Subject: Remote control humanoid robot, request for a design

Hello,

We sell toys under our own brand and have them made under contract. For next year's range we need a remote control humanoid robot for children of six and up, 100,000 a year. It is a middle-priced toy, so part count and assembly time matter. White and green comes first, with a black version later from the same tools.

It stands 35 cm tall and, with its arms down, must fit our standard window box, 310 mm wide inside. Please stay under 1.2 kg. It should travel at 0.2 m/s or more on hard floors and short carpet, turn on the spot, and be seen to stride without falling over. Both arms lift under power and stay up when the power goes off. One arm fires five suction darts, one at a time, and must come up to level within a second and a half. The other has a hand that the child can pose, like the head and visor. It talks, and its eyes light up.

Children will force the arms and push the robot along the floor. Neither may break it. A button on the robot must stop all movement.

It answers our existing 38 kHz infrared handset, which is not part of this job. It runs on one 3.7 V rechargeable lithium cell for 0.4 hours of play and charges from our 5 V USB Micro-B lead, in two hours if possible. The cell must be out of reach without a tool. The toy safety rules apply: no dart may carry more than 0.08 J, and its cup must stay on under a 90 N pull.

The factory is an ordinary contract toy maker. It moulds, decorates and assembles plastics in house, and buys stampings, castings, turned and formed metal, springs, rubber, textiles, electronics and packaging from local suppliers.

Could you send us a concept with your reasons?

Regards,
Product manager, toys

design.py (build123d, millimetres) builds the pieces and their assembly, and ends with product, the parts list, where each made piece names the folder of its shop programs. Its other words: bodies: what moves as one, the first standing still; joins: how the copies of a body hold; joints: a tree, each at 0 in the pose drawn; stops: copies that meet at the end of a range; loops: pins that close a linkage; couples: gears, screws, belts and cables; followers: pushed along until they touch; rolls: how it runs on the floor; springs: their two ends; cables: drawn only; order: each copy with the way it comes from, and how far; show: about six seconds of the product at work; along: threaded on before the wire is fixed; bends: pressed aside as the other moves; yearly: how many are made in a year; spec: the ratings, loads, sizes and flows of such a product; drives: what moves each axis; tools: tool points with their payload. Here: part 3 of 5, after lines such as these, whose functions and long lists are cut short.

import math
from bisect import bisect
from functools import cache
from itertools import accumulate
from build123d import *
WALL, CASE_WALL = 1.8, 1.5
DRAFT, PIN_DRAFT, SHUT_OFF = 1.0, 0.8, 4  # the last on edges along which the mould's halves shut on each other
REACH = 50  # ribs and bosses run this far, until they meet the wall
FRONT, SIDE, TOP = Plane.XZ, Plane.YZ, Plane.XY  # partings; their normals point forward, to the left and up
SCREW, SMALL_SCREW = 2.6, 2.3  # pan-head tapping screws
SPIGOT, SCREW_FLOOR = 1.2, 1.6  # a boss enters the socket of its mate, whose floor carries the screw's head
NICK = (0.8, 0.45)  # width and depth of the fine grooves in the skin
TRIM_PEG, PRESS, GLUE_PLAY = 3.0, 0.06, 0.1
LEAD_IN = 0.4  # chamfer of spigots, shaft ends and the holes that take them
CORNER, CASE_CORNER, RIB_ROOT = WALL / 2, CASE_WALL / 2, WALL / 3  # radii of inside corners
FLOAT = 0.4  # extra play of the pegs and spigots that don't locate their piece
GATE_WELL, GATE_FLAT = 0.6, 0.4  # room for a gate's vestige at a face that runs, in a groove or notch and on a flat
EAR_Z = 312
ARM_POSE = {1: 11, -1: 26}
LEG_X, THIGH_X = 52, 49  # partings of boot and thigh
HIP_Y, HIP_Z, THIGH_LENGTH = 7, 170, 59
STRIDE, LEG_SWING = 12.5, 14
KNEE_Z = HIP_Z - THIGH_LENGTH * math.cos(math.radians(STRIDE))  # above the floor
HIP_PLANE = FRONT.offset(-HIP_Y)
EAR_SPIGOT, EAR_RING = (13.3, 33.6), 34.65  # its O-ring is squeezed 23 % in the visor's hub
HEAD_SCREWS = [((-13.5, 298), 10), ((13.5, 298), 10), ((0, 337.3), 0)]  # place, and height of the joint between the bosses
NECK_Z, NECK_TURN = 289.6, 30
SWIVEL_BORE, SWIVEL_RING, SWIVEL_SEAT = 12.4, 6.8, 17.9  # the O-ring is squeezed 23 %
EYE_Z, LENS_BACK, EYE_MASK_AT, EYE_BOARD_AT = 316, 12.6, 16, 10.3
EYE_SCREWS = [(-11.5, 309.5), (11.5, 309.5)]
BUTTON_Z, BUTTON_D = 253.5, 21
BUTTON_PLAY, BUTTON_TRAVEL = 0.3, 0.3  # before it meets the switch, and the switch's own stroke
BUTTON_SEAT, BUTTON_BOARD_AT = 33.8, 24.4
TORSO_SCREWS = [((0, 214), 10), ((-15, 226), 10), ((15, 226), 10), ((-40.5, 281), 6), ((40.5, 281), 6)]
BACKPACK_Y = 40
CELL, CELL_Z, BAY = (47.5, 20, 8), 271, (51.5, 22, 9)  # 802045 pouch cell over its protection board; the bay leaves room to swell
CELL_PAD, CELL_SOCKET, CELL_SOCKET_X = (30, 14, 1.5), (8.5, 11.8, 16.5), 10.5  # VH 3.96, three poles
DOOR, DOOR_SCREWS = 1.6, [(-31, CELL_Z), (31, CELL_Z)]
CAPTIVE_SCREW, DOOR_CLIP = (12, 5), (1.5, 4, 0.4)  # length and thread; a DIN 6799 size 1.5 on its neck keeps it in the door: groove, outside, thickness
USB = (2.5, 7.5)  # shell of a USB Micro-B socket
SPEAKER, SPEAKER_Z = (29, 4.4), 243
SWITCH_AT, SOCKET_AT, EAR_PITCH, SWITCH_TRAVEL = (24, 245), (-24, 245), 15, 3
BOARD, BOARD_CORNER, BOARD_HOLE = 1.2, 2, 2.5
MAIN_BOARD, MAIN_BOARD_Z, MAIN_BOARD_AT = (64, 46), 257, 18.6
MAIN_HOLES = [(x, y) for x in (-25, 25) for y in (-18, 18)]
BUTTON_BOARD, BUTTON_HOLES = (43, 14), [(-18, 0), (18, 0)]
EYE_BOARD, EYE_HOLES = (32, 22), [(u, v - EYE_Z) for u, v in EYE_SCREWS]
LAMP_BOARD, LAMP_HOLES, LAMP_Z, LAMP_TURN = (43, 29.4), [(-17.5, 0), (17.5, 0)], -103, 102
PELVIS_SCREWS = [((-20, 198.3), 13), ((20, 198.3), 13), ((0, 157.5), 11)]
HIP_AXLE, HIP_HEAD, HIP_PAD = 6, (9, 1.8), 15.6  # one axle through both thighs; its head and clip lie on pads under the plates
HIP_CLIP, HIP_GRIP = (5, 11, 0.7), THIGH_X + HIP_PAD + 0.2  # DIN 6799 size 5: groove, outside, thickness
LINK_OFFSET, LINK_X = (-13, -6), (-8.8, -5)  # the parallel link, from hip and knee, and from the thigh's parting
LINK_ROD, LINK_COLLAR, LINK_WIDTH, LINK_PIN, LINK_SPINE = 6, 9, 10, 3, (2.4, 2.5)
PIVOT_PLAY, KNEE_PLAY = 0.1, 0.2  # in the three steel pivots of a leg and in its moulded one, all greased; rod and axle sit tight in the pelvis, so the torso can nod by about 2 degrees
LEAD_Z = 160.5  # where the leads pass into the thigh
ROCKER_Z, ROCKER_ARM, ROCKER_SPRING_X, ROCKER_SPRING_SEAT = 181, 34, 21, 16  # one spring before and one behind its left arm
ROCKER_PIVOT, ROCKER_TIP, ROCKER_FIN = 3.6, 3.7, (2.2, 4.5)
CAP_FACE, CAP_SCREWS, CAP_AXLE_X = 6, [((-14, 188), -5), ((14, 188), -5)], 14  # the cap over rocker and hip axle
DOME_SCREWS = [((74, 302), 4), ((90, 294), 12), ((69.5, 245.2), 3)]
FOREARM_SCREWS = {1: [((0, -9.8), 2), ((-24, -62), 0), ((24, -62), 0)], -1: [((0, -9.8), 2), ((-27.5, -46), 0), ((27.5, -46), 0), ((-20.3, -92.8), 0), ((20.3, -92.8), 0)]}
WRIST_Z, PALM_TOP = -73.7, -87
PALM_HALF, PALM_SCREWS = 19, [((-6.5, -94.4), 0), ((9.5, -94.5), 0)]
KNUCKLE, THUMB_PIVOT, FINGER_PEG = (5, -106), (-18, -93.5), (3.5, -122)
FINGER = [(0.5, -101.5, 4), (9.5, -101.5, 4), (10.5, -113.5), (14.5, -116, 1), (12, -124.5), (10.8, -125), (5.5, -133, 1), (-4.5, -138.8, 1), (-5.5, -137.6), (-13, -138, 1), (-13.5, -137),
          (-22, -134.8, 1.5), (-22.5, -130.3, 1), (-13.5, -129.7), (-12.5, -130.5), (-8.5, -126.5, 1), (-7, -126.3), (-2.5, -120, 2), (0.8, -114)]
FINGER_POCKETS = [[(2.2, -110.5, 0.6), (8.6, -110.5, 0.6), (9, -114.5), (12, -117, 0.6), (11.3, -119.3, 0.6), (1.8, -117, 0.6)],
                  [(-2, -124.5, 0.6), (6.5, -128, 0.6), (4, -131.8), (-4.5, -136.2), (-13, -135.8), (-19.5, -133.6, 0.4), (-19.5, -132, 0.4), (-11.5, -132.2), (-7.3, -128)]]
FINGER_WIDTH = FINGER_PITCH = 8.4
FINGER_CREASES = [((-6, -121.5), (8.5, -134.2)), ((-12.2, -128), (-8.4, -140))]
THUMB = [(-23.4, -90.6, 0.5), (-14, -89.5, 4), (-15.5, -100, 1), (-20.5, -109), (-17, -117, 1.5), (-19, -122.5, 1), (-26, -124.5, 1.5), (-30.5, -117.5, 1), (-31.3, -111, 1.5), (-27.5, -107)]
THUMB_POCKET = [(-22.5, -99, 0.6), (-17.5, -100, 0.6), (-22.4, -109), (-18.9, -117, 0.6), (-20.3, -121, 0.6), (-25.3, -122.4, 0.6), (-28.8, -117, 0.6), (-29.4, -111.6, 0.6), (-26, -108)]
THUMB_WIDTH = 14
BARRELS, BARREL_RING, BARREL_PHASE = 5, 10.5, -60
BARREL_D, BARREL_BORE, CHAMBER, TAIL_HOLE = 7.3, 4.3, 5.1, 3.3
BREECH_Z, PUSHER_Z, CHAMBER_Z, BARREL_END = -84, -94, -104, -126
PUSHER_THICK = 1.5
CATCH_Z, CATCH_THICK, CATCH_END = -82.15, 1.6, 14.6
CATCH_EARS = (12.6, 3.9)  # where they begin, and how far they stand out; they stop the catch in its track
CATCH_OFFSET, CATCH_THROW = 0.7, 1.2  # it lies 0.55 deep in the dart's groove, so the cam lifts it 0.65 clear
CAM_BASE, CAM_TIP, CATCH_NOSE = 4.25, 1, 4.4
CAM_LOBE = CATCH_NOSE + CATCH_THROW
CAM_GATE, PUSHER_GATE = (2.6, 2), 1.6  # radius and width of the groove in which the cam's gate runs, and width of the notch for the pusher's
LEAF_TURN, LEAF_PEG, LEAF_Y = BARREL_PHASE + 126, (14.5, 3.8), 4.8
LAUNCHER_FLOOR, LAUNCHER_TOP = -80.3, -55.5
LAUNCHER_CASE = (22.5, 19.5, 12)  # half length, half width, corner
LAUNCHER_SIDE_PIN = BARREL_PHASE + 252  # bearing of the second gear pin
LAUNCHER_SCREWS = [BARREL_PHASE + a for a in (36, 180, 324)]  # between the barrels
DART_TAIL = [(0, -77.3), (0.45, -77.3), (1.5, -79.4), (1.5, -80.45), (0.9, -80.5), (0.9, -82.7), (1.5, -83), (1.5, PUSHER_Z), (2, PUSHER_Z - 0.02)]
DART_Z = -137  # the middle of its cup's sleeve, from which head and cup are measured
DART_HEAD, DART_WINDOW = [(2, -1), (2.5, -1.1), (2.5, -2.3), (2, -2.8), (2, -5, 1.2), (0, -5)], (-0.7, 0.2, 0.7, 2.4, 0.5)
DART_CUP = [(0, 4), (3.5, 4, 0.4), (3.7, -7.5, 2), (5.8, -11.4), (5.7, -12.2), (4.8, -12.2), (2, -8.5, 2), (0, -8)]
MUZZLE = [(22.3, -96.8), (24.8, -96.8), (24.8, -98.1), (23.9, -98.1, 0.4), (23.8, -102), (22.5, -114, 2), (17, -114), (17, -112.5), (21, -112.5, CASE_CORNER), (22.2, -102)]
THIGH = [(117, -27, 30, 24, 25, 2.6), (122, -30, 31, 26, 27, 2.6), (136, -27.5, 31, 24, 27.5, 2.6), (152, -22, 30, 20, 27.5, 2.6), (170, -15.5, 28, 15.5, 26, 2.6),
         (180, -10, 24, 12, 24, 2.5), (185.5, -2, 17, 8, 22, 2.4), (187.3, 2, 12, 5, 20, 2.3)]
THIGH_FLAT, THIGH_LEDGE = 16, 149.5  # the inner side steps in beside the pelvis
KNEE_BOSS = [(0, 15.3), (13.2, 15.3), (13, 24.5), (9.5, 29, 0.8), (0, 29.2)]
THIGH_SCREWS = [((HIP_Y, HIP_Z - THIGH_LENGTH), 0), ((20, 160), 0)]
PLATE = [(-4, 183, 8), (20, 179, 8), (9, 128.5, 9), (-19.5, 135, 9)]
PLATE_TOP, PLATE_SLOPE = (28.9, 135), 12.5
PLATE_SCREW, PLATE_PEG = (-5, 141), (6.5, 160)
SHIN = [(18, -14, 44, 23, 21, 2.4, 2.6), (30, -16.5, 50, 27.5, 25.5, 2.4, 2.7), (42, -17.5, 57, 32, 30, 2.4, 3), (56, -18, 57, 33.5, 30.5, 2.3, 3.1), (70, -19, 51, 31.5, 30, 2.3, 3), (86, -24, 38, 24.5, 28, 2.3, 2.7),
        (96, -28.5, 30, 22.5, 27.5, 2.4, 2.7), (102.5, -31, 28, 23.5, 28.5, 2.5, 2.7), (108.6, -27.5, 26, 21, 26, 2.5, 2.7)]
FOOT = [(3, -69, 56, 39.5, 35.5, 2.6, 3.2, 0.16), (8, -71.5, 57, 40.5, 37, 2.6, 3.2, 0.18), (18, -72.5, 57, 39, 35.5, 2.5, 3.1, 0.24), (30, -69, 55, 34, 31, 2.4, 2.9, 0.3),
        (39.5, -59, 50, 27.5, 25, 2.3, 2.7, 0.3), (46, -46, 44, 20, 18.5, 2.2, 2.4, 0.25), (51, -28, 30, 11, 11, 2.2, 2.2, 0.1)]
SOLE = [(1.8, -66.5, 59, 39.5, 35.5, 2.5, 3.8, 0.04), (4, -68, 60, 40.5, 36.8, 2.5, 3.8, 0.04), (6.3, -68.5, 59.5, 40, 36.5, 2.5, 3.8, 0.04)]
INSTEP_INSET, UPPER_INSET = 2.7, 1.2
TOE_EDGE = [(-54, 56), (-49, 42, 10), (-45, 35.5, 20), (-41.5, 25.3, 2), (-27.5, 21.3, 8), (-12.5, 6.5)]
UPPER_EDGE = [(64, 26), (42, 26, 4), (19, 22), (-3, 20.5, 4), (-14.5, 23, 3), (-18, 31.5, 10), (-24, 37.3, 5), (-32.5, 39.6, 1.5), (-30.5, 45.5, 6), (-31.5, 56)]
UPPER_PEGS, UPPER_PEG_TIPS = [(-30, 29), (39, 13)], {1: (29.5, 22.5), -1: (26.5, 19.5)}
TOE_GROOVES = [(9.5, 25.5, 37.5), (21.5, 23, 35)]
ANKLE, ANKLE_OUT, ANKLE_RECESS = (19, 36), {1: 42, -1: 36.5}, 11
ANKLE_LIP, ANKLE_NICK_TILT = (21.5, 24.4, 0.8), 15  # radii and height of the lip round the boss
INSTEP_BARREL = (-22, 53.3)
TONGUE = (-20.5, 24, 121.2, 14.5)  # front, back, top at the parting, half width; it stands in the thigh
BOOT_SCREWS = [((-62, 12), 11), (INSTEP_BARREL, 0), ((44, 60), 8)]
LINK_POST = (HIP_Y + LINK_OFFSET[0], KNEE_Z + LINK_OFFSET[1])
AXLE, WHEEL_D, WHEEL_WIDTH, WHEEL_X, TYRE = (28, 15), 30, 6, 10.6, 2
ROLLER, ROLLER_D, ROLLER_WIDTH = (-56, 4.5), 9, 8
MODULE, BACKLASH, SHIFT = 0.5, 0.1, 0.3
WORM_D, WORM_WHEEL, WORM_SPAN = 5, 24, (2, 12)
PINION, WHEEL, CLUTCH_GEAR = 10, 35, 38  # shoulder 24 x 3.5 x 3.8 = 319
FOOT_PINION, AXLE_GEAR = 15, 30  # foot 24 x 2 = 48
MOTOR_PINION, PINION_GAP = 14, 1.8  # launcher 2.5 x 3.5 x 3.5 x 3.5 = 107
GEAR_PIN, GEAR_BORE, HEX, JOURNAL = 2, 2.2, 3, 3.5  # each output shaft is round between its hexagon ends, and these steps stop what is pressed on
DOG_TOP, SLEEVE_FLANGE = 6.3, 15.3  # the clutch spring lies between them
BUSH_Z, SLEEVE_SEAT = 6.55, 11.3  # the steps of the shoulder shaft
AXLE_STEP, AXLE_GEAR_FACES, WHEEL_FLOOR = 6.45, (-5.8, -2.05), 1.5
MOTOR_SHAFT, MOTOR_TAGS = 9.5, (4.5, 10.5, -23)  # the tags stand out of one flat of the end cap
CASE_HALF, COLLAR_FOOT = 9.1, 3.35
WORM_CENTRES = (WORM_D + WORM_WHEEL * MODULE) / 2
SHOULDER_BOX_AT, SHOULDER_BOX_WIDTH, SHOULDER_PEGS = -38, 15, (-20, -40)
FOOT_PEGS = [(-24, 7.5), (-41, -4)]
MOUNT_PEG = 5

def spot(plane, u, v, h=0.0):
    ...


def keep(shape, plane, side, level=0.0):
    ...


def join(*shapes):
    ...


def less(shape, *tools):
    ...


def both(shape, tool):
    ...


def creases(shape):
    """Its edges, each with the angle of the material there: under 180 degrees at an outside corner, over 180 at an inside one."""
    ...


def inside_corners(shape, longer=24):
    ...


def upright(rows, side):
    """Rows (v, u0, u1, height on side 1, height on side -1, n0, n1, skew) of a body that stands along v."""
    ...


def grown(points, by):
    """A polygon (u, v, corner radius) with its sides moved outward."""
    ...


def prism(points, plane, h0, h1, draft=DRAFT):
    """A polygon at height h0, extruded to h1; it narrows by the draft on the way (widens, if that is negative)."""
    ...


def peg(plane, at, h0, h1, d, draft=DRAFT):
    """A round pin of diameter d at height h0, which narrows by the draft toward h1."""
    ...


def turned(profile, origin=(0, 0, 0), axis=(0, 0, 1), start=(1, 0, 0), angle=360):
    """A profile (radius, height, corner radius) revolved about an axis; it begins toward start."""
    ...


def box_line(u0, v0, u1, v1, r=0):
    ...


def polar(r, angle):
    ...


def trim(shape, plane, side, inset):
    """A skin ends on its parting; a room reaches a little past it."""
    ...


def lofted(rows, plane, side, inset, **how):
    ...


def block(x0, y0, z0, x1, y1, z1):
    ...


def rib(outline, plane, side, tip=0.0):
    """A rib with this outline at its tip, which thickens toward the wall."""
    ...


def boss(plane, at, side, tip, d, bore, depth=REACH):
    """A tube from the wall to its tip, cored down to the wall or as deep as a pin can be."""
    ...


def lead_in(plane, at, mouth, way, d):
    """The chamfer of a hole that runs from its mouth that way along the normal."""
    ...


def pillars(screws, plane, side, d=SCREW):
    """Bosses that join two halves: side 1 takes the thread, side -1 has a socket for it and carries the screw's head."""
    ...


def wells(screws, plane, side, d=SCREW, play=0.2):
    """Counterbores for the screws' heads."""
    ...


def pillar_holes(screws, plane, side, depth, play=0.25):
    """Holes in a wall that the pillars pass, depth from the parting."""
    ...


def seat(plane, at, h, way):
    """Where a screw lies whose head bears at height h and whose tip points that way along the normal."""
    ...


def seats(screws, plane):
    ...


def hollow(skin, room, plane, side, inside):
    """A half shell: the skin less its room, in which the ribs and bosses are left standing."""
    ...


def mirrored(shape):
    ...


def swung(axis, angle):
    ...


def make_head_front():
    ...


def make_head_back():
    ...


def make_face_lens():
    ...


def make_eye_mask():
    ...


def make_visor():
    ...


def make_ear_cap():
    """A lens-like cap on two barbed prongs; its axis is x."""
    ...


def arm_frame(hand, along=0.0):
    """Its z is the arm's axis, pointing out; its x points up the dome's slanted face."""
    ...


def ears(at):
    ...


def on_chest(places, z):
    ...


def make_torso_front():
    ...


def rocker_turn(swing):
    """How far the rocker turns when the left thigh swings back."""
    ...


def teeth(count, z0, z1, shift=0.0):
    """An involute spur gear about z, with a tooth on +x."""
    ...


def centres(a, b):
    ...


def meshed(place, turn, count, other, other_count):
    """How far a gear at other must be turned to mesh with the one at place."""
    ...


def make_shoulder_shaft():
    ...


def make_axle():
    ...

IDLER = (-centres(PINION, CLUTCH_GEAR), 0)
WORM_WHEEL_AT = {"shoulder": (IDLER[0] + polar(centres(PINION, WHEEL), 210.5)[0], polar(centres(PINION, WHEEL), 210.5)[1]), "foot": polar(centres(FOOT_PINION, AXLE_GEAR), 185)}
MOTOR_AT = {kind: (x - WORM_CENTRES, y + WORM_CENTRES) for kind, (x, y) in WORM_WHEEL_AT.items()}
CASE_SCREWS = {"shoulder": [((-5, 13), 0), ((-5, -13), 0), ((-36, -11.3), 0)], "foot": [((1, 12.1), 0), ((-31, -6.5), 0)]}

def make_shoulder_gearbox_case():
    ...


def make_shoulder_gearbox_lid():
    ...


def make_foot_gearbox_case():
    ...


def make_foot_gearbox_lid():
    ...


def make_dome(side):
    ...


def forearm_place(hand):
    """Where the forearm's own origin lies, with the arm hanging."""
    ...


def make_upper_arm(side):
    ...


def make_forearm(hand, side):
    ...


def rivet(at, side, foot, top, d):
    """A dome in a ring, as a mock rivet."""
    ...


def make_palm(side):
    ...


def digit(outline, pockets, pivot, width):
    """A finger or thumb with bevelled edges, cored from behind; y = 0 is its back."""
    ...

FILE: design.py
@cache
def make_finger():
    with BuildPart() as part:
        add(digit(FINGER, FINGER_POCKETS, KNUCKLE, FINGER_WIDTH))
        add(peg(FRONT, FINGER_PEG, 0, FINGER_WIDTH - WALL, 6), mode=Mode.SUBTRACT)
        add(rivet(FINGER_PEG, 1, FINGER_WIDTH, FINGER_WIDTH + 2, 6 + PRESS))  # pressed into the next finger
        add([prism([(a[0] - 0.4, a[1]), (a[0] + 0.4, a[1]), (b[0] + 0.4, b[1]), (b[0] - 0.4, b[1])], FRONT, FINGER_WIDTH - NICK[1], FINGER_WIDTH + 0.1, -25) for a, b in FINGER_CREASES], mode=Mode.SUBTRACT)
    return part.part


@cache
def make_thumb():
    with BuildPart() as part:
        add(digit(THUMB, [THUMB_POCKET], THUMB_PIVOT, THUMB_WIDTH))
        add(prism(grown(THUMB[3:], -0.7), FRONT, THUMB_WIDTH, THUMB_WIDTH + 1, 18))  # its last joint
    return part.part


# ---------------------------------------------------------------- launcher
BARREL_ANGLES = [BARREL_PHASE + 360 * k / BARRELS for k in range(BARRELS)]
BREECH_SCREWS = [polar(15.8, a) for a in LAUNCHER_SCREWS]
LID_SCREWS, LID_HOLE = [(16.3, 5), (-14.5, 12), (14.6, -12.4)], (4, 12)
SIDE_PIN = polar(centres(PINION, WHEEL), LAUNCHER_SIDE_PIN)
LAUNCHER_MOTOR = tuple(a + b for a, b in zip(SIDE_PIN, polar(centres(MOTOR_PINION, WHEEL), LAUNCHER_SIDE_PIN + 119)))
MOTOR_TURN = LAUNCHER_SIDE_PIN + 64  # its flats face the middle


def launcher_outline(grow=0.0):
    length, width, corner = LAUNCHER_CASE
    return grown(box_line(-length, -width, length, width, corner), grow)


def barrel_bores(z, d):
    """They widen from the step that keeps the springs in."""
    return [peg(TOP, polar(BARREL_RING, a), CHAMBER_Z, z, d, -PIN_DRAFT) for a in BARREL_ANGLES]


@cache
def make_barrels():
    with BuildPart() as part:
        add(peg(TOP, (0, 0), BREECH_Z, BREECH_Z - WALL, 45))
        for a in BARREL_ANGLES:
            add(peg(TOP, polar(BARREL_RING, a), BARREL_END, BREECH_Z - 1, BARREL_D, -PIN_DRAFT))
        add([peg(TOP, polar(r, LAMP_TURN), LAMP_Z, BREECH_Z - 1, 4.4, -PIN_DRAFT) for r, _ in LAMP_HOLES])
        add([peg(TOP, polar(r, LAMP_TURN), LAMP_Z, LAMP_Z + 14, 1.8, PIN_DRAFT) for r, _ in LAMP_HOLES], mode=Mode.SUBTRACT)
        add(barrel_bores(BREECH_Z, CHAMBER) + barrel_bores(BARREL_END, BARREL_BORE), mode=Mode.SUBTRACT)
        add([peg(TOP, at, BREECH_Z, BREECH_Z - WALL, SMALL_SCREW + 0.2, 0) for at in BREECH_SCREWS], mode=Mode.SUBTRACT)
        add(peg(TOP, (-21.5, 0), BREECH_Z, BREECH_Z - WALL, 5, 0), mode=Mode.SUBTRACT)  # for the lamp's leads
    return part.part


@cache
def make_catch_plate():
    """Five radial tracks for the catches and their springs; a step in each holds its catch clear of the cam's base circle."""
    floor = CATCH_Z - 0.05
    with BuildPart() as part:
        add(peg(TOP, (0, 0), BREECH_Z, LAUNCHER_FLOOR, 47.4))
        add(peg(TOP, (0, 0), floor, LAUNCHER_FLOOR, 2 * CAM_LOBE + 4, 0), mode=Mode.SUBTRACT)
        add(turned(box_line(CAM_GATE[0] - CAM_GATE[1] / 2, floor - GATE_WELL, CAM_GATE[0] + CAM_GATE[1] / 2, floor)), mode=Mode.SUBTRACT)  # clears the cam's gate
        for a in BARREL_ANGLES:
            for start, half in ((5, 3.15), (CATCH_EARS[0], CATCH_EARS[1] + 0.15)):
                add(block(start, -half, floor, CATCH_END + CATCH_THROW + 0.4, half, LAUNCHER_FLOOR).rotate(Axis.Z, a), mode=Mode.SUBTRACT)
            add(block(14, -1.15, floor - 0.25, CATCH_END + SPRINGS["catch"][4], 1.15, LAUNCHER_FLOOR).rotate(Axis.Z, a), mode=Mode.SUBTRACT)
            add(peg(TOP, polar(BARREL_RING, a), BREECH_Z, floor, TAIL_HOLE, 0), mode=Mode.SUBTRACT)
        add([peg(TOP, at, BREECH_Z, LAUNCHER_FLOOR, d, -DRAFT) for at, d in [((0, 0), GEAR_PIN), ((-22.5, 0), 5), *((at, SMALL_SCREW + 0.2) for at in BREECH_SCREWS)]], mode=Mode.SUBTRACT)
    return part.part


@cache
def make_catch():
    """It slides along x; the outer end of its slot lies in the groove of the dart's tail."""
    outer, inner = BARREL_RING - CATCH_OFFSET, BARREL_RING - CATCH_THROW - 0.2
    half = [(CATCH_NOSE, 1, 0.9), (7.5, 3), (CATCH_EARS[0], 3), CATCH_EARS, (CATCH_END, CATCH_EARS[1], 0.5)]
    with BuildPart() as part:
        add(prism([*half, *((x, -y, *corner) for x, y, *corner in half[::-1])], TOP, 0, CATCH_THICK, 0))
        with BuildSketch():
            SlotCenterPoint(((outer + inner) / 2, 0), (outer, 0), TAIL_HOLE)
        extrude(amount=CATCH_THICK, mode=Mode.SUBTRACT)
    return part.part


@cache
def make_cam_gear():
    """Its one lobe trips the catches; the five above it work the leaf switch, once for each dart. It goes in with the lobe between two catches."""
    top, counter = LAUNCHER_FLOOR + 3.5, LAUNCHER_FLOOR + CASE_WALL
    with BuildPart() as part:
        add(teeth(WHEEL, top, top + 3.5, -SHIFT))
        with BuildSketch(Plane.XY.offset(CATCH_Z)):
            Circle(CAM_BASE)
            with Locations((CAM_LOBE - CAM_TIP, 0)):
                Circle(CAM_TIP)
            make_hull()
        extrude(amount=counter - CATCH_Z)
        chamfer(part.edges().group_by(Axis.Z)[0], LEAD_IN)
        with BuildSketch(Plane.XY.offset(counter)):
            RegularPolygon(CAM_LOBE - CAM_TIP, BARRELS)
            offset(amount=CAM_TIP + 0.02)
        extrude(amount=top - counter)
        add(peg(TOP, (0, 0), top + 3.5, top + 5.15, 4.2))
        with Locations((0, 0, top)):
            Hole(GEAR_BORE / 2)
    return part.part

@cache
def make_launcher_case():
    floor = LAUNCHER_FLOOR + CASE_WALL
    inside = [peg(TOP, at, floor + 5.5, floor - 1, 4.6, -PIN_DRAFT) for at in BREECH_SCREWS] + [peg(TOP, at, LAUNCHER_TOP, floor - 1, 4.6, -PIN_DRAFT) for at in LID_SCREWS]
    inside += [peg(TOP, SIDE_PIN, floor + 1.95, floor - 1, 4.2, -PIN_DRAFT)]
    with BuildPart() as part:
        add(prism(launcher_outline(), TOP, LAUNCHER_TOP, LAUNCHER_FLOOR, PIN_DRAFT))
        room = prism(launcher_outline(-CASE_WALL + 0.2), TOP, LAUNCHER_TOP, floor, PIN_DRAFT)
        add(less(room.fillet(CASE_CORNER, room.faces().sort_by(Axis.Z)[0].edges()), *inside), mode=Mode.SUBTRACT)
        add([peg(TOP, at, LAUNCHER_FLOOR, floor + 6, 1.8, PIN_DRAFT) for at in BREECH_SCREWS], mode=Mode.SUBTRACT)
        add([peg(TOP, at, LAUNCHER_TOP, LAUNCHER_TOP - 14, 1.8, PIN_DRAFT) for at in LID_SCREWS], mode=Mode.SUBTRACT)
        add(peg(TOP, SIDE_PIN, floor + 2, floor - 0.5, GEAR_PIN, 0), mode=Mode.SUBTRACT)
        add([peg(TOP, polar(BARREL_RING, a), LAUNCHER_FLOOR, floor + 0.01, 3.4, 0) for a in BARREL_ANGLES], mode=Mode.SUBTRACT)
        add(peg(TOP, (0, 0), LAUNCHER_FLOOR, floor, 2 * CAM_LOBE + 0.8, 0), mode=Mode.SUBTRACT)
        add(peg(TOP, LEAF_PEG, LAUNCHER_FLOOR, floor, 2, 0).rotate(Axis.Z, LEAF_TURN), mode=Mode.SUBTRACT)
    return part.part


def motor_section(grow, z0, z1, draft=0.0):
    return both(peg(TOP, (0, 0), z0, z1, 20 + 2 * grow, draft), prism(box_line(-7.5 - grow, -12, 7.5 + grow, 12), TOP, z0, z1, draft))


@cache
def make_launcher_lid():
    top, place = LAUNCHER_TOP + 1.6, Pos(*LAUNCHER_MOTOR) * Rot(0, 0, MOTOR_TURN)
    with BuildPart() as part:
        add(prism(launcher_outline(), TOP, LAUNCHER_TOP, top))
        add(place * prism(box_line(-9.2, -11.9, 9.2, 11.9, 6.5), TOP, LAUNCHER_TOP, top + 10))
        add([peg(TOP, SIDE_PIN, top, top + 2, 4.4), peg(TOP, (0, 0), LAUNCHER_TOP, LAUNCHER_TOP - 5.35, 4, PIN_DRAFT)])
        add([place * motor_section(-PRESS / 2, top, top + 2.9), place * motor_section(0.05, top + 2.9, top + 10, -DRAFT)], mode=Mode.SUBTRACT)
        add([peg(TOP, at, LAUNCHER_TOP - 6, z, GEAR_PIN, 0) for at, z in (((0, 0), LAUNCHER_TOP), (SIDE_PIN, top + 0.7))], mode=Mode.SUBTRACT)
        add([peg(TOP, at, LAUNCHER_TOP, top, d, 0) for at, d in [(LAUNCHER_MOTOR, 8.6), (LID_HOLE, 3), *((at, SMALL_SCREW + 0.2) for at in LID_SCREWS)]], mode=Mode.SUBTRACT)
    return part.part


@cache
def make_muzzle():
    with BuildPart() as part:
        add(turned(MUZZLE))
    return part.part


@cache
def make_muzzle_plate():
    with BuildPart() as part:
        add(turned([(0, -114), (14, -114), (14, -112), (17 - GLUE_PLAY / 2, -112), (17 - GLUE_PLAY / 2, -114), (19.8, -114), (19.4, -116, 0.8), (0, -116)]))
        add([peg(TOP, polar(BARREL_RING, a), -111, -117, BARREL_D + 0.55, 0) for a in BARREL_ANGLES], mode=Mode.SUBTRACT)
    return part.part


@cache
def make_pusher():
    """It lies between the spring and the dart's shoulder, and stops at the step in the barrel."""
    with BuildPart() as part:
        with BuildSketch():
            Circle((CHAMBER - 0.25) / 2)
            Circle(TAIL_HOLE / 2, mode=Mode.SUBTRACT)
        extrude(amount=PUSHER_THICK)
        add(prism(box_line(0, -PUSHER_GATE / 2, CHAMBER, PUSHER_GATE / 2), TOP, PUSHER_THICK, PUSHER_THICK - GATE_WELL, 5), mode=Mode.SUBTRACT)
    return part.part


@cache
def make_dart_shaft():
    with BuildPart() as part:
        add(turned([(r, z - DART_Z) for r, z in DART_TAIL] + DART_HEAD))
        add(prism(box_line(*DART_WINDOW), FRONT, -3, 3, 0), mode=Mode.SUBTRACT)
    return part.part


@cache
def make_dart_cup():
    with BuildPart() as part:
        add(turned(DART_CUP))
        add(make_dart_shaft(), mode=Mode.SUBTRACT)
    return part.part


# ---------------------------------------------------------------- legs (the left one); side 1 is the outer half
KNEE = (HIP_Y, HIP_Z - THIGH_LENGTH)


@cache
def thigh_body(side, inset=0.0):
    return lofted(upright(THIGH, side), SIDE, side, inset, ends=(-inset / 4, None))


def knee_boss(side, inset):
    profile = [(0, 14), (11.4, 14), (11.2, 23.7), (8.5, 26.8), (0, 26.8)] if inset else KNEE_BOSS
    return turned(profile, (0, *KNEE), (side, 0, 0), (0, 0, 1))


@cache
def thigh_skin(side, inset=0.0):
    body = thigh_body(side, inset)
    if side < 0:
        body = less(body, prism([(-45, THIGH_LEDGE - inset - 2), (50, THIGH_LEDGE - inset), (50, 200), (-45, 200)], SIDE, inset - THIGH_FLAT, -40, -3))
    return join(body, knee_boss(side, inset))


def thigh_inside(side):
    features = [*pillars(THIGH_SCREWS[1:], SIDE, side), peg(SIDE, (HIP_Y, HIP_Z), side * 9.5, side * REACH, HIP_CLIP[1] + 1.8 if side > 0 else HIP_AXLE + 3.8, -PIN_DRAFT)]
    flank = SCREW - 0.4 + 1.2 * (side < 0)  # a web runs along each flank of the pivot
    webs = [*(box_line(y - 0.6, KNEE[1] - 12, y + 0.6, KNEE[1] + 22) for y in (KNEE[0] - flank, KNEE[0] + flank)), box_line(-35, THIGH[0][0] - 0.2, 35, THIGH[0][0] + 2.2)]
    features += [rib(web, SIDE, side, KNEE_BOSS[0][1] + 0.6) for web in webs]  # they tie the knee's pivot and boss to the wall
    return features + [peg(SIDE, PLATE_SCREW, 15.5, REACH, 2 * SMALL_SCREW, -PIN_DRAFT)] * (side > 0)


def link_slot():
    """The link's collar runs in it, and its ends stop the leg's swing."""
    play, r = 0.25, math.hypot(*LINK_OFFSET)
    middle, half = math.degrees(math.atan2(*LINK_OFFSET[::-1])), LEG_SWING - math.degrees((play - 0.03) / r)
    w = LINK_COLLAR / 2 + play
    point = lambda radial, way, beyond=0: Vector(-20, HIP_Y, HIP_Z) + Vector(0, r + radial, way * beyond).rotate(Axis.X, middle + way * half)
    sides = [Edge.make_three_point_arc(*(point(radial, way) for way in (-1, 0, 1))) for radial in (w, -w)]
    ends = [Edge.make_three_point_arc(point(w, way), point(0, way, w), point(-w, way)) for way in (1, -1)]
    return Solid.extrude(Face(Wire(sides + ends)), (11, 0, 0))


def nick(body, at, side, span, foot, tilt=0):
    """A fine radial groove across a round boss of the leg."""
    strip = prism(box_line(span[0], -NICK[0] / 2, span[1], NICK[0] / 2), SIDE, side * foot, side * (foot + 11), -DRAFT)
    return less(Pos(0, *at) * Rot(-tilt, 0, 0) * strip, Pos(-side * NICK[1], 0, 0) * body)


def thigh_holes(side):
    recess = join(peg(SIDE, KNEE, side * 28.4, side * 31, 12, -DRAFT if side < 0 else 0), nick(knee_boss(side, 0), KNEE, side, (-12.8, -5.5), 23))
    bore = peg(SIDE, (HIP_Y, HIP_Z), side * 9.5, side * 20, HIP_AXLE + PIVOT_PLAY, -0.55)
    if side > 0:
        return [recess, bore, peg(SIDE, (HIP_Y, HIP_Z), HIP_PAD, 20, HIP_CLIP[1] + 0.4, 0), peg(SIDE, PLATE_SCREW, 16.7, 30, 1.8, 0)]
    return [recess, bore, *wells(THIGH_SCREWS, SIDE, -1)]


def thigh_openings(side):
    if side > 0:
        return [peg(SIDE, PLATE_PEG, 13, 30, TRIM_PEG + 0.1, 0)]
    slots = [box_line(HIP_Y - ROCKER_TIP / 2 - 0.1, ROCKER_Z - 2.4, HIP_Y + ROCKER_TIP / 2 + 0.1, ROCKER_Z + 2.9, 1), box_line(HIP_Y - 4.5, LEAD_Z - 2.5, HIP_Y + 4.5, LEAD_Z + 3, 2.4)]
    return [link_slot(), *(prism(slot, SIDE, -9, -20, 0) for slot in slots)]


@cache
def make_thigh(side):
    room = thigh_skin(side, WALL)
    if side < 0:  # the corners of the ledge and of the flat above it
        room = room.fillet(CORNER, [edge for edge, angle in creases(room).items() if angle < 130 and (edge @ 0.5).Z > THIGH_LEDGE - 5 and (edge @ 0.5).X < -THIGH_FLAT / 2])
    with BuildPart() as part:
        add(hollow(thigh_skin(side), room, SIDE, side, thigh_inside(side)))
        if side < 0:  # the roots of the ledge and of the hip's boss
            fillet(inside_corners(part.part, 30), CORNER)
        add(keep(pillars(THIGH_SCREWS, SIDE, side)[0], SIDE, -side, -27.5))  # the knee's pivot
        if side > 0:
            add(peg(SIDE, (HIP_Y, HIP_Z), HIP_PAD - 2.4, HIP_PAD, HIP_HEAD[0] + 1.2))
        add(thigh_holes(side) + thigh_openings(side), mode=Mode.SUBTRACT)
    return part.part


def plate_body(inset):
    h, z = PLATE_TOP
    top = Plane((h - inset, 0, z), (0, 1, 0), (math.cos(math.radians(PLATE_SLOPE)), 0, math.sin(math.radians(PLATE_SLOPE))))
    return keep(prism(grown(PLATE, 1.2 - inset), SIDE, 1, 32, 4), top, -1)


def plate_holes():
    oval = less(prism(grown(PLATE, -6), SIDE, 10, 32, -DRAFT), plate_body(0.7))
    return [oval, turned([(0, 20), (1.25, 20), (1.25, 25.3), (2.35, 25.3), (2.45, 32), (0, 32)], (0, *PLATE_SCREW), (1, 0, 0), (0, 1, 0))]


@cache
def make_thigh_plate():
    with BuildPart() as part:
        add(plate_body(0))
        add(less(plate_body(2.2), peg(SIDE, PLATE_SCREW, 15, 32, 6.8, -DRAFT), peg(SIDE, PLATE_PEG, 14.5, 32, TRIM_PEG, 0)), mode=Mode.SUBTRACT)
        add(less(thigh_body(1, -0.03), peg(SIDE, PLATE_PEG, 14.5, 32, TRIM_PEG, 0)), mode=Mode.SUBTRACT)
        add(plate_holes(), mode=Mode.SUBTRACT)
    return part.part


@cache
def make_leg_link():
    """z = 0 is its outer face; its collar lies on z and its eye on +x."""
    thick, reach = LINK_X[1] - LINK_X[0], THIGH_FLAT + LINK_X[1]
    with BuildPart() as part:
        with BuildSketch():
            SlotCenterPoint((THIGH_LENGTH / 2, 0), (0, 0), LINK_WIDTH)
        extrude(amount=thick, taper=DRAFT)
        add(peg(TOP, (0, 0), reach, thick, LINK_COLLAR, -PIN_DRAFT))
        add(prism(box_line(3, -LINK_SPINE[0] / 2, THIGH_LENGTH - 13, LINK_SPINE[0] / 2, 1), TOP, thick, thick + LINK_SPINE[1]))
        add([peg(TOP, (0, 0), 1.5, reach, LINK_ROD + PIVOT_PLAY, -0.55), lead_in(TOP, (0, 0), reach, -1, LINK_ROD + 0.2)], mode=Mode.SUBTRACT)
        with Locations((THIGH_LENGTH, 0)):
            Hole((LINK_PIN + PIVOT_PLAY) / 2)
    return part.part


@cache
def foot(side, inset=0.0, floor=0.2):
    """floor: the share of the inset by which its underside rises; the sole makes up the rest of that wall."""
    return lofted(upright(FOOT, side), SIDE, side, inset, ends=(floor * inset, None))


def toe_outline(inset):
    return grown([(-80, 56), *TOE_EDGE, (TOE_EDGE[-1][0] + 3, -3), (-80, -3)], -inset)


def ankle_boss(side, inset):
    out = ANKLE_OUT[side]
    profile = [(0, 15), (22.6 - inset, 15), (22.3 - inset, out - 10 - inset / 2), (15.3 - inset, out - 2.2 * inset, 1), (0, out - 2.2 * inset)]
    return turned(profile, (0, *ANKLE), (side, 0, 0), (0, 0, 1))


def ankle_round(side, grow=0.0):
    return peg(SIDE, ANKLE, side * 15, side * 45, 2 * (ANKLE_LIP[1] + grow))


def ankle_lip(side):
    inner, _, height = ANKLE_LIP
    ring = less(ankle_round(side), peg(SIDE, ANKLE, side * 15, side * 45, 2 * inner, -DRAFT))
    return [both(body, ring) for body in (foot(side, UPPER_INSET - height), lofted(upright(SHIN, side), SIDE, side, -height, count=20))]


def knee_scallop(side, inset):
    offset = side * (THIGH_X - LEG_X)
    return peg(SIDE, (HIP_Y, KNEE_Z), side * (TONGUE[3] + offset - inset - 0.2), side * 40, 2 * (KNEE_BOSS[1][0] + 0.5 + inset), -DRAFT)


@cache
def boot_skin(side, inset=0.0):
    front, back, top, half = TONGUE
    half += side * (THIGH_X - LEG_X)
    shin = less(lofted(upright(SHIN, side), SIDE, side, inset, count=20), knee_scallop(side, inset))
    tongue = [(front, 100), (back, 100), (back - 1, top + 1 + 3 * inset, 0 if inset else 3), (front + 2, top + 1 + 3 * inset, 0 if inset else 3)]
    plan = box_line(-half - 5, front, half, back, 6) if side > 0 else box_line(-half, front, half + 5, back, 6)
    tongue = trim(both(prism(grown(tongue, 0.3 - inset), SIDE, -side, side * 25), prism(grown(plan, -inset), TOP, 95, 130, 0)), SIDE, side, inset)
    barrel = peg(SIDE, INSTEP_BARREL, -0.5 * side * bool(inset), side * (12 - inset), 14 - 2 * inset, 2)
    toe = both(foot(side, inset, floor=1), prism(toe_outline(inset), SIDE, -side, side * 50))  # it overhangs the sole, so its floor is a whole wall
    rims = [] if inset else [lofted(upright(SOLE, side), SIDE, side, 0, count=4), *ankle_lip(side)]
    return join(foot(side, INSTEP_INSET + inset), toe, shin, ankle_boss(side, inset), tongue, barrel, *rims)


def link_post(side):
    """It carries the link's pin. A web along the link and one across tie it to the shin: 70 N on the sole load it with about 30 MPa."""
    y, z = at = LINK_POST
    face = side * (THIGH_X - LEG_X + LINK_X[side > 0]) + 0.15
    webs = [rib(outline, SIDE, side, face + 0.3) for outline in (box_line(y - 0.5, z - 16, y + 0.5, z + 9), box_line(y - 21, z - 3.2, y, z - 2.2))]
    post = join(peg(SIDE, at, side * face, side * (face + 0.3), 7, 0), peg(SIDE, at, side * (face + 0.3), side * REACH, 8, -PIN_DRAFT), *webs)
    return less(post, peg(SIDE, at, side * face, side * (face + 4.5), LINK_PIN + 0.08, PIN_DRAFT),
                peg(SIDE, at, side * face, side * 22, 2.4, PIN_DRAFT), lead_in(SIDE, at, side * face, side, LINK_PIN))


def boot_sockets():
    """The link's pin locates the halves. The socket in the toe is a slot that points at it and keeps them from turning; the other two have play all round."""
    (toe, level), *others = BOOT_SCREWS
    r = SCREW + 0.1
    slot = Plane(spot(SIDE, *toe), spot(SIDE, *LINK_POST) - spot(SIDE, *toe), SIDE.z_dir)
    return [prism(box_line(-r - FLOAT, -r, r + FLOAT, r, r), slot, level - SPIGOT, level + 1, 0), *(peg(SIDE, at, h - SPIGOT, h + 1, 2 * r + FLOAT, 0) for at, h in others)]


def boot_inside(side):
    features = [less(pillar, *boot_sockets()) if side < 0 else pillar for pillar in pillars(BOOT_SCREWS, SIDE, side)] + [link_post(side)]
    features += [boss(SIDE, (AXLE[0] + x, AXLE[1] + y), side, CASE_HALF + 0.1, MOUNT_PEG + 2.8, MOUNT_PEG + 0.15) for x, y in FOOT_PEGS]
    return features + [rib(box_line(ROLLER[0] - 2.4, 2.5, ROLLER[0] + 2.4, ROLLER[1] + 2.4, 1), SIDE, side, ROLLER_WIDTH + 0.4)]


def toe_grooves(side):
    return [less(prism(box_line(side * x - 2.3, z0, side * x + 2.3, z1, 2.2), FRONT, 50, 90, -DRAFT), foot(side, 0.7)) for x, z0, z1 in TOE_GROOVES]


def boot_holes(side):
    out = ANKLE_OUT[side]
    recess = turned([(0, out - 0.6), (4, out - 0.8, 5), (7, out - 2.2), (ANKLE_RECESS, out - 2.2), (ANKLE_RECESS, out + 1), (0, out + 1)], (0, *ANKLE), (side, 0, 0), (0, 1, 0))
    pivot = pillar_holes([((HIP_Y, KNEE_Z), 0)], SIDE, side, TONGUE[3], KNEE_PLAY)
    grooves = [nick(ankle_boss(side, 0), ANKLE, side, span, out - 10, ANKLE_NICK_TILT) for span in ((-20.5, -10), (10, 19.5))]
    top = TONGUE[2]
    rim = prism([(0, top), (side * 25, top - 25 * math.tan(math.radians(SHUT_OFF))), (side * 25, top + 15), (0, top + 15)], FRONT, -30, 30, 0)  # the tongue's open top
    return [recess, *grooves, *pivot, rim, *wells(BOOT_SCREWS, SIDE, side, play=0.5)]


def boot_notches(side):
    wheels = prism(box_line(AXLE[0] - 13, -1, AXLE[0] + 13, 7), SIDE, -side, side * (WHEEL_X + WHEEL_WIDTH + 1.2), SHUT_OFF)
    return [wheels, prism(box_line(ROLLER[0] - 5.7, -1, ROLLER[0] + 5.7, 7), SIDE, -side, side * (ROLLER_WIDTH + 0.4), SHUT_OFF)]


@cache
def make_boot(side):
    with BuildPart() as part:
        add(hollow(keep(boot_skin(side), SIDE, side), boot_skin(side, WALL), SIDE, side, boot_inside(side)))
        add(boot_holes(side) + boot_notches(side) + toe_grooves(side), mode=Mode.SUBTRACT)
        add(peg(SIDE, ROLLER, 0, side * 16.2, GEAR_PIN, 0), mode=Mode.SUBTRACT)  # for the rollers' pin
        add([peg(SIDE, at, side * 20, side * 45, TRIM_PEG, 0) for at in UPPER_PEGS], mode=Mode.SUBTRACT)  # for the foot upper's pegs
    return part.part


def foot_upper_outline():
    edge = grown([(-80, 56), *TOE_EDGE, (-80, 0)], 0.15)[1:-1]
    return [*edge[:-1], (TOE_EDGE[-1][0] + 0.2, 6.5), (64, 6.5), *UPPER_EDGE]


@cache
def make_foot_upper(side):
    """The silver band that lies between toe cap, sole and shin."""
    with BuildPart() as part:
        add(both(foot(side, UPPER_INSET), prism(foot_upper_outline(), SIDE, 0, side * 45, PIN_DRAFT)))
        add(less(foot(side, INSTEP_INSET - 0.1), *(peg(SIDE, at, side * h, side * 45, TRIM_PEG - GLUE_PLAY, 0) for at, h in zip(UPPER_PEGS, UPPER_PEG_TIPS[side]))), mode=Mode.SUBTRACT)
        add(ankle_round(side, 0.15), mode=Mode.SUBTRACT)
    return part.part


def make_ankle_disc():
    outer, inner, spigot = 14.8, 9.8, ANKLE_RECESS - GLUE_PLAY / 2
    with BuildPart() as part:
        add(turned([(inner, -2), (spigot, -2), (spigot, 0), (outer, 0), (outer - 0.2, 1.2), (inner + 0.2, 1.2)]))
        with BuildSketch(Plane.XY.offset(1.2)):
            Rectangle(2 * outer, NICK[0])
        extrude(amount=-0.3, mode=Mode.SUBTRACT)
    return part.part


# ---------------------------------------------------------------- left and right pieces
def make_left_shoulder_front():
    return make_dome(1)


def make_right_shoulder_front():
    return mirrored(make_dome(1))


def make_left_shoulder_back():
    return make_dome(-1)


def make_right_shoulder_back():
    return mirrored(make_dome(-1))


def make_left_upper_arm_front():
    return make_upper_arm(1)


def make_right_upper_arm_front():
    return mirrored(make_upper_arm(1))


def make_left_upper_arm_back():
    return make_upper_arm(-1)


def make_right_upper_arm_back():
    return mirrored(make_upper_arm(-1))


def make_left_thigh_outer():
    return make_thigh(1)


def make_right_thigh_outer():
    return mirrored(make_thigh(1))


def make_left_thigh_inner():
    return make_thigh(-1)


def make_right_thigh_inner():
    return mirrored(make_thigh(-1))


def make_left_boot_outer():
    return make_boot(1)


def make_right_boot_outer():
    return mirrored(make_boot(1))


def make_left_boot_inner():
    return make_boot(-1)


def make_right_boot_inner():
    return mirrored(make_boot(-1))


def make_left_foot_upper_outer():
    return make_foot_upper(1)


def make_right_foot_upper_outer():
    return mirrored(make_foot_upper(1))


def make_left_foot_upper_inner():
    return make_foot_upper(-1)


def make_right_foot_upper_inner():
    return mirrored(make_foot_upper(-1))


def make_left_thigh_plate():
    return make_thigh_plate()


def make_right_thigh_plate():
    return mirrored(make_thigh_plate())


def make_left_forearm_front():
    return make_forearm(1, 1)


def make_left_forearm_back():
    return make_forearm(1, -1)


def make_right_forearm_front():
    return make_forearm(-1, 1)


def make_right_forearm_back():
    return make_forearm(-1, -1)


def make_palm_front():
    return make_palm(1)


def make_palm_back():
    return make_palm(-1)


# ---------------------------------------------------------------- springs and boards
HALF = {1: "front", -1: "back"}
ROCKER_SHIFT = ROCKER_SPRING_X * math.tan(math.radians(rocker_turn(STRIDE)))
# wire, outside diameter, active coils, free length, fitted length
SPRINGS = {"clutch": (1.1, 11, 3, 14.6, SLEEVE_FLANGE - DOG_TOP), "axle": (0.7, 7, 4, 14.1, AXLE_STEP - AXLE_GEAR_FACES[1]), "dart": (0.45, 4.6, 11, 20.5, BREECH_Z - PUSHER_Z - PUSHER_THICK), "catch": (0.25, 2, 12, 8.5, 6.9),
           # 10 N/mm each: they centre the thighs with 940 N mm a radian, against the 410 with which the robot's weight spreads them, which leaves 0.9 N on each boot at full stride
           **{f"{name} centring": (1, 6, 8, 16.2, round(ROCKER_SPRING_SEAT - 2.05 + side * ROCKER_SHIFT, 1)) for side, name in HALF.items()}}


@cache
def make_spring(kind):
    wire, outer, _, _, fitted = SPRINGS[kind]
    with BuildPart() as part:
        with BuildSketch():
            Circle(outer / 2)
            Circle(outer / 2 - wire, mode=Mode.SUBTRACT)
        extrude(amount=fitted)
    return part.part


def bare_board(size, holes, ring=False):
    with BuildPart() as part:
        with BuildSketch():
            if ring:
                Circle(size[0] / 2)
                Circle(size[1] / 2, mode=Mode.SUBTRACT)
            else:
                RectangleRounded(*size, BOARD_CORNER)
            with Locations(holes):
                Circle(BOARD_HOLE / 2, mode=Mode.SUBTRACT)
        extrude(amount=BOARD)
    return part.part


def make_main_board():
    return bare_board(MAIN_BOARD, MAIN_HOLES)


def make_button_board():
    return bare_board(BUTTON_BOARD, BUTTON_HOLES)


def make_eye_board():
    return bare_board(EYE_BOARD, EYE_HOLES)


def make_lamp_board():
    return bare_board(LAMP_BOARD, LAMP_HOLES, ring=True)


# ---------------------------------------------------------------- bought parts
@cache
def make_screw(d, length):
    with BuildPart() as part:
        add(turned([(0, -length), (0.1 * d, -length), (d / 2, 0.8 * d - length), (d / 2, 0), (0.95 * d, 0), (0.95 * d, 0.48 * d), (0.63 * d, 0.83 * d), (0, 0.83 * d)]))
        with BuildSketch(Plane.XY.offset(0.83 * d)):
            Rectangle(d, 0.2 * d)
            Rectangle(0.2 * d, d)
        extrude(amount=-0.4 * d, mode=Mode.SUBTRACT)
    return part.part


def make_door_screw():
    length, thread = CAPTIVE_SCREW
    return less(make_screw(SMALL_SCREW, length), turned(box_line(DOOR_CLIP[0] / 2, thread - length, SMALL_SCREW, 0)))


@cache
def make_pin(d, length):
    with BuildPart() as part:
        Cylinder(d / 2, length, align=(Align.CENTER, Align.CENTER, Align.MIN))
        chamfer(part.edges().filter_by(GeomType.CIRCLE), d / 10)
    return part.part


@cache
def make_clip(groove, outside, thick):
    with BuildPart() as part:
        with BuildSketch():
            Circle(outside / 2)
            Circle(groove / 2, mode=Mode.SUBTRACT)
            Rectangle(outside, 0.82 * groove, align=(Align.MIN, Align.CENTER), mode=Mode.SUBTRACT)
        extrude(amount=thick)
    return part.part


def make_o_ring(bore, cord):
    with BuildPart() as part:
        Torus((bore + cord) / 2, cord / 2)
    return part.part


def make_motor():
    """Size 130: its front face is z = 0."""
    with BuildPart() as part:
        add(motor_section(0, -25, 0).rotate(Axis.Z, 90))
        add([peg(TOP, (0, 0), -27, -25, 10, 0), peg(TOP, (0, 0), 0, 1.6, 6, 0)])
        x, y, z = MOTOR_TAGS
        add([block(way * (x - 1), 7.5, z - 0.15, way * (x + 1), y, z + 0.15) for way in (1, -1)])
        add(block(1 - x, 7.5, z - 1, x - 1, y - 0.5, z + 1))  # the suppressor, between the tags
        add(peg(TOP, (0, 0), -26, 1.6, GEAR_PIN + 0.06, 0), mode=Mode.SUBTRACT)
    return part.part


def make_motor_shaft():
    with BuildPart() as part:
        add(peg(TOP, (0, 0), -25.9, MOTOR_SHAFT, GEAR_PIN, 0))
    return part.part


def make_cell():
    with BuildPart() as part:
        Box(*CELL, align=(Align.CENTER, Align.CENTER, Align.MIN))
        fillet(part.edges().filter_by(Axis.X), 2)
    return part.part


def make_cell_pad():
    """Between door and cell it is squeezed by a third."""
    with BuildPart() as part:
        Box(*CELL_PAD, align=(Align.CENTER, Align.CENTER, Align.MIN))
    return part.part


def make_cell_socket():
    """With the cell's plug in it; its mouth is z = 0."""
    with BuildPart() as part:
        Box(*CELL_SOCKET, align=(Align.CENTER, Align.CENTER, Align.MIN))
    return part.part


def make_speaker():
    """Its rim lies on z = 0 and its magnet points to +z."""
    with BuildPart() as part:
        add(turned([(0, 0.8), (13, 0.8), (13, 0), (SPEAKER[0] / 2, 0), (SPEAKER[0] / 2, 2.2), (7, 2.8), (7, SPEAKER[1]), (0, SPEAKER[1])]))
    return part.part


def eared(body):
    """A panel part whose steel plate lies on z = 0, with its front toward +z."""
    with BuildPart() as part:
        add([block(-2.9, -EAR_PITCH / 2 - 2.3, -0.5, 2.9, EAR_PITCH / 2 + 2.3, 0), block(-2.9, -5, -5.5, 2.9, 5, -0.5), *body])
        with Locations(ears((0, 0))):
            Hole(SMALL_SCREW / 2 + 0.1)
    return part.part


def make_power_switch():
    return less(eared([]), block(-1.55, -1.5 - SWITCH_TRAVEL / 2, -3, 1.55, 1.5 + SWITCH_TRAVEL / 2, 1), block(-2.3, -4.5, -3, 2.3, 4.5, -1.4))


def make_switch_slider():
    with BuildPart() as part:
        add([block(-1.5, -1.5, -1.5, 1.5, 1.5, 9.5), block(-2.25, -2.5, -2.95, 2.25, 2.5, -1.45)])
    return part.part


def make_charging_socket():
    """USB Micro-B: its mouth of 6.9 x 1.85 takes no plug but a 5 V one, and only one way round."""
    w, h = (size / 2 for size in USB)
    return less(eared([block(-w, -h, 0, w, h, 7.7)]), less(block(-0.925, -3.45, 4, 0.925, 3.45, 8), block(0, -2.5, 4, 0.6, 2.5, 6.8)))


def make_tact_switch():
    with BuildPart() as part:
        add(block(-3, -3, 0, 3, 3, 3.5))
        add(peg(TOP, (0, 0), 1.7 - BUTTON_TRAVEL, 3.5, 3.6, 0), mode=Mode.SUBTRACT)
    return part.part


def make_tact_plunger():
    with BuildPart() as part:
        add(peg(TOP, (0, 0), 1.7, 5, 3.5, 0))
    return part.part


def make_leaf_switch():
    """Each of the five counting lobes presses its leaf 0.8; x runs from the cam outward."""
    with BuildPart() as part:
        add([block(12.5, 1.5, 0, 16.5, 6, 4), peg(TOP, LEAF_PEG, 0, -1.4, 2 - GLUE_PLAY, 0)])
    return part.part


def make_switch_leaf():
    with BuildPart() as part:
        add(block(-3.2, LEAF_Y, 0.3, 12.5, LEAF_Y + 0.15, 1.6))
    return part.part


# ---------------------------------------------------------------- where everything lies; 1 is left, -1 is right
HANDS = (1, -1)
NAME = {1: "left", -1: "right"}
SHOULDER_AXIS = {h: Axis(arm_frame(h).origin, arm_frame(h).z_dir * -h) for h in HANDS}
ARM = {h: swung(SHOULDER_AXIS[h], ARM_POSE[h]) for h in HANDS}
FOREARM_AT = {h: ARM[h] * forearm_place(h) for h in HANDS}
THIGH_AT = {h: swung(Axis((0, HIP_Y, HIP_Z), (1, 0, 0)), h * STRIDE) * Pos(h * THIGH_X, 0, 0) for h in HANDS}
BOOT_AT = {h: Pos(h * LEG_X, h * THIGH_LENGTH * math.sin(math.radians(STRIDE)), 0) for h in HANDS}
LAUNCHER, HAND = FOREARM_AT[-1], FOREARM_AT[1]
ROCKER_AT = Pos(0, HIP_Y, ROCKER_Z) * Rot(0, 0, rocker_turn(STRIDE))
LINK_AT = {h: Pos(h * (THIGH_X + LINK_X[1]), HIP_Y + LINK_OFFSET[0], HIP_Z + LINK_OFFSET[1]) * Rot(h * STRIDE, 0, 0) * Plane((0, 0, 0), (0, 0, -1), (-h, 0, 0)).location for h in HANDS}
BOX = {("shoulder", h): arm_frame(h, SHOULDER_BOX_AT).location for h in HANDS} | {("foot", h): BOOT_AT[h] * Plane((0, *AXLE), (0, 1, 0), (1, 0, 0)).location for h in HANDS}
OUTPUT_TURN = {h: -h * ARM_POSE[h] for h in HANDS}
OUTPUT = {h: BOX["shoulder", h] * Rot(0, 0, OUTPUT_TURN[h]) for h in HANDS}
IDLER_TURN = {h: meshed((0, 0), OUTPUT_TURN[h], CLUTCH_GEAR, IDLER, PINION) for h in HANDS}
WORM_WHEEL_TURN = {("shoulder", h): meshed(IDLER, IDLER_TURN[h], WHEEL, WORM_WHEEL_AT["shoulder"], PINION) for h in HANDS}
WORM_WHEEL_TURN |= {("foot", h): meshed((0, 0), 0, AXLE_GEAR, WORM_WHEEL_AT["foot"], FOOT_PINION) for h in HANDS}
WORM_WHEELS = {key: BOX[key] * Pos(*WORM_WHEEL_AT[key[0]]) * Rot(0, 0, WORM_WHEEL_TURN[key]) for key in BOX}
MOTORS = [BOX[key] * Plane((*MOTOR_AT[key[0]], 0), (0, -1, 0), (1, 0, 0)).location for key in BOX]
MOTORS.append(LAUNCHER * Pos(*LAUNCHER_MOTOR, LAUNCHER_TOP + 1.6) * Rot(0, 0, MOTOR_TURN + 90) * Rot(180, 0, 0))
WORMS = [motor * Pos(0, 0, WORM_SPAN[0]) * Rot(0, 0, (WORM_WHEEL_TURN[key] - 90) * WORM_WHEEL - 180 - 360 * (WORM_CENTRES - WORM_SPAN[0]) / (math.pi * MODULE)) for motor, key in zip(MOTORS, BOX)]
CAM_TURN = BARREL_PHASE + 252
LAUNCHER_TRAIN, turn = [], CAM_TURN
for k, (before, at) in enumerate((((0, 0), SIDE_PIN), (SIDE_PIN, (0, 0)), ((0, 0), SIDE_PIN))):
    turn = meshed(before, turn, WHEEL, at, PINION)
    LAUNCHER_TRAIN.append(LAUNCHER * Pos(*at, LAUNCHER_FLOOR + 13.9 + 5.25 * k) * Rot(0, 0, turn) * Rot(180, 0, 0))

PINION_AT = LAUNCHER * Pos(*LAUNCHER_MOTOR, LAUNCHER_TOP + 1.6 - PINION_GAP) * Rot(0, 0, meshed(SIDE_PIN, turn, WHEEL, LAUNCHER_MOTOR, MOTOR_PINION)) * Rot(180, 0, 0)
COMPOUND_GEARS = [BOX["shoulder", h] * Pos(*IDLER, -6.3) * Rot(0, 0, IDLER_TURN[h]) for h in HANDS] + LAUNCHER_TRAIN
IN_BARREL = [LAUNCHER * Rot(0, 0, a) for a in BARREL_ANGLES]
WHEELS = [BOX["foot", h] * Rot(90 - 90 * way, 0, 0) * Pos(0, 0, WHEEL_X) for h in HANDS for way in (1, -1)]
BUSHES = [OUTPUT[h] * Pos(0, 0, -BUSH_Z) * Rot(180, 0, 0) for h in HANDS] + [BOX["foot", h] * Pos(0, 0, AXLE_STEP) for h in HANDS]
ROLLERS = [BOOT_AT[h] * Pos(way * (ROLLER_WIDTH / 2 + 0.1), *ROLLER) * Rot(0, 90, 0) for h in HANDS for way in (1, -1)]
LEAF_AT = LAUNCHER * Pos(0, 0, LAUNCHER_FLOOR + CASE_WALL) * Rot(0, 0, LEAF_TURN)
LAMP_AT = LAUNCHER * Pos(0, 0, LAMP_Z) * Rot(0, 0, LAMP_TURN) * Rot(180, 0, 0)
BACK_EARS = BACKPACK_Y - WALL - 6


def on_front(at, h, way=1):
    """A place on the torso's parting, h in front of it, whose z points forward or backward."""
    return Plane(spot(FRONT, *at, h), (way, 0, 0), FRONT.z_dir * way).location


def sideways(hand, at, h):
    """A place in a leg, h outward of its parting, whose z points outward."""
    return Plane((hand * h, *at), (0, 1, 0), (hand, 0, 0)).location


def leg_seats(frame, hand, screws):
    return [frame * sideways(hand, at, level - SPIGOT - SCREW_FLOOR) * Rot(180, 0, 0) for at, level in screws]


def dome_seats(hand):
    return seats([((hand * u, v), level) for (u, v), level in DOME_SCREWS], FRONT)


SCREWS = {
    "Shell screw": {"head": seats(HEAD_SCREWS, FRONT), "torso": seats(TORSO_SCREWS, FRONT), "pelvis": seats(PELVIS_SCREWS, HIP_PLANE), "palm": [HAND * s for s in seats(PALM_SCREWS, FRONT)]}
    | {f"{NAME[h]} dome": dome_seats(h) for h in HANDS} | {f"{NAME[h]} forearm": [FOREARM_AT[h] * s for s in seats(FOREARM_SCREWS[h], FRONT)] for h in HANDS}
    | {f"{NAME[h]} thigh": leg_seats(THIGH_AT[h], h, THIGH_SCREWS) for h in HANDS} | {f"{NAME[h]} boot": leg_seats(BOOT_AT[h], h, BOOT_SCREWS) for h in HANDS},
    "Medium screw": {f"{NAME[h]} {kind} gearbox": [BOX[kind, h] * s for s in seats(CASE_SCREWS[kind], TOP)] for kind, h in BOX}
    | {f"{NAME[h]} plate": [THIGH_AT[h] * sideways(h, PLATE_SCREW, 25.3)] for h in HANDS}
    | {"hip cap": seats(CAP_SCREWS, HIP_PLANE), "launcher lid": [LAUNCHER * Pos(*at, LAUNCHER_TOP + 1.6) for at in LID_SCREWS]},
    "Short screw": {"main board": [seat(FRONT, at, MAIN_BOARD_AT - BOARD, 1) for at in on_chest(MAIN_HOLES, MAIN_BOARD_Z)],
                    "button board": [seat(FRONT, at, BUTTON_BOARD_AT, 1) for at in on_chest(BUTTON_HOLES, BUTTON_Z)],
                    "switch": [seat(FRONT, at, 0.5 - BACK_EARS, -1) for at in ears(SWITCH_AT) + ears(SOCKET_AT)],
                    "lamp": [LAMP_AT * Pos(*at, BOARD) for at in LAMP_HOLES]},
    "Door screw": {"door": [seat(FRONT, at, -BACKPACK_Y - DOOR, 1) for at in DOOR_SCREWS]},
    "Long screw": {"eyes": [seat(FRONT, at, EYE_BOARD_AT, 1) for at in EYE_SCREWS], "breech": [LAUNCHER * seat(TOP, at, BREECH_Z - WALL, 1) for at in BREECH_SCREWS]}}


def screws_of(kind):
    return [place for places in SCREWS[kind].values() for place in places]


def screws(*uses):
    """The names of the screws that do these jobs."""
    return [f"{kind}-{k + 1}" for kind, jobs in SCREWS.items() for k, use in enumerate(use for use, places in jobs.items() for _ in places) if use in uses]


if __name__ == "__main__":
    motor, motor_shaft, o_ring, ear_ring = make_motor(), make_motor_shaft(), make_o_ring(15.5, 1.5), make_o_ring(13, 1.5)
    shoulder_case, shoulder_lid, foot_case, foot_lid = make_shoulder_gearbox_case(), make_shoulder_gearbox_lid(), make_foot_gearbox_case(), make_foot_gearbox_lid()
    shaft, axle, ankle_disc, knuckle_ring, door_screw = make_shoulder_shaft(), make_axle(), make_ankle_disc(), make_o_ring(2.8, 1), make_door_screw()
    assembly = Compound(children=[
        Pos() * make_head_front(),  # Head front-1
        Pos() * make_head_back(),  # Head back-1
        Pos() * make_face_lens(),  # Face lens-1
        Pos() * make_eye_mask(),  # Eye mask-1
        on_front((0, EYE_Z), EYE_BOARD_AT) * make_eye_board(),  # Eye board-1
        Pos() * make_visor(),  # Visor-1
        *[Pos(0, 0, EAR_Z) * Rot(0, 0, 90 - 90 * h) * make_ear_cap() for h in HANDS],  # Ear cap
        *[Pos(h * EAR_RING, 0, EAR_Z) * Rot(0, 90, 0) * ear_ring for h in HANDS],  # Visor ring
        *[place * o_ring for place in (Pos(0, 0, NECK_Z - SWIVEL_RING), HAND * Pos(0, 0, WRIST_Z + SWIVEL_RING))],  # Swivel ring
        Pos() * make_torso_front(),  # Torso front-1
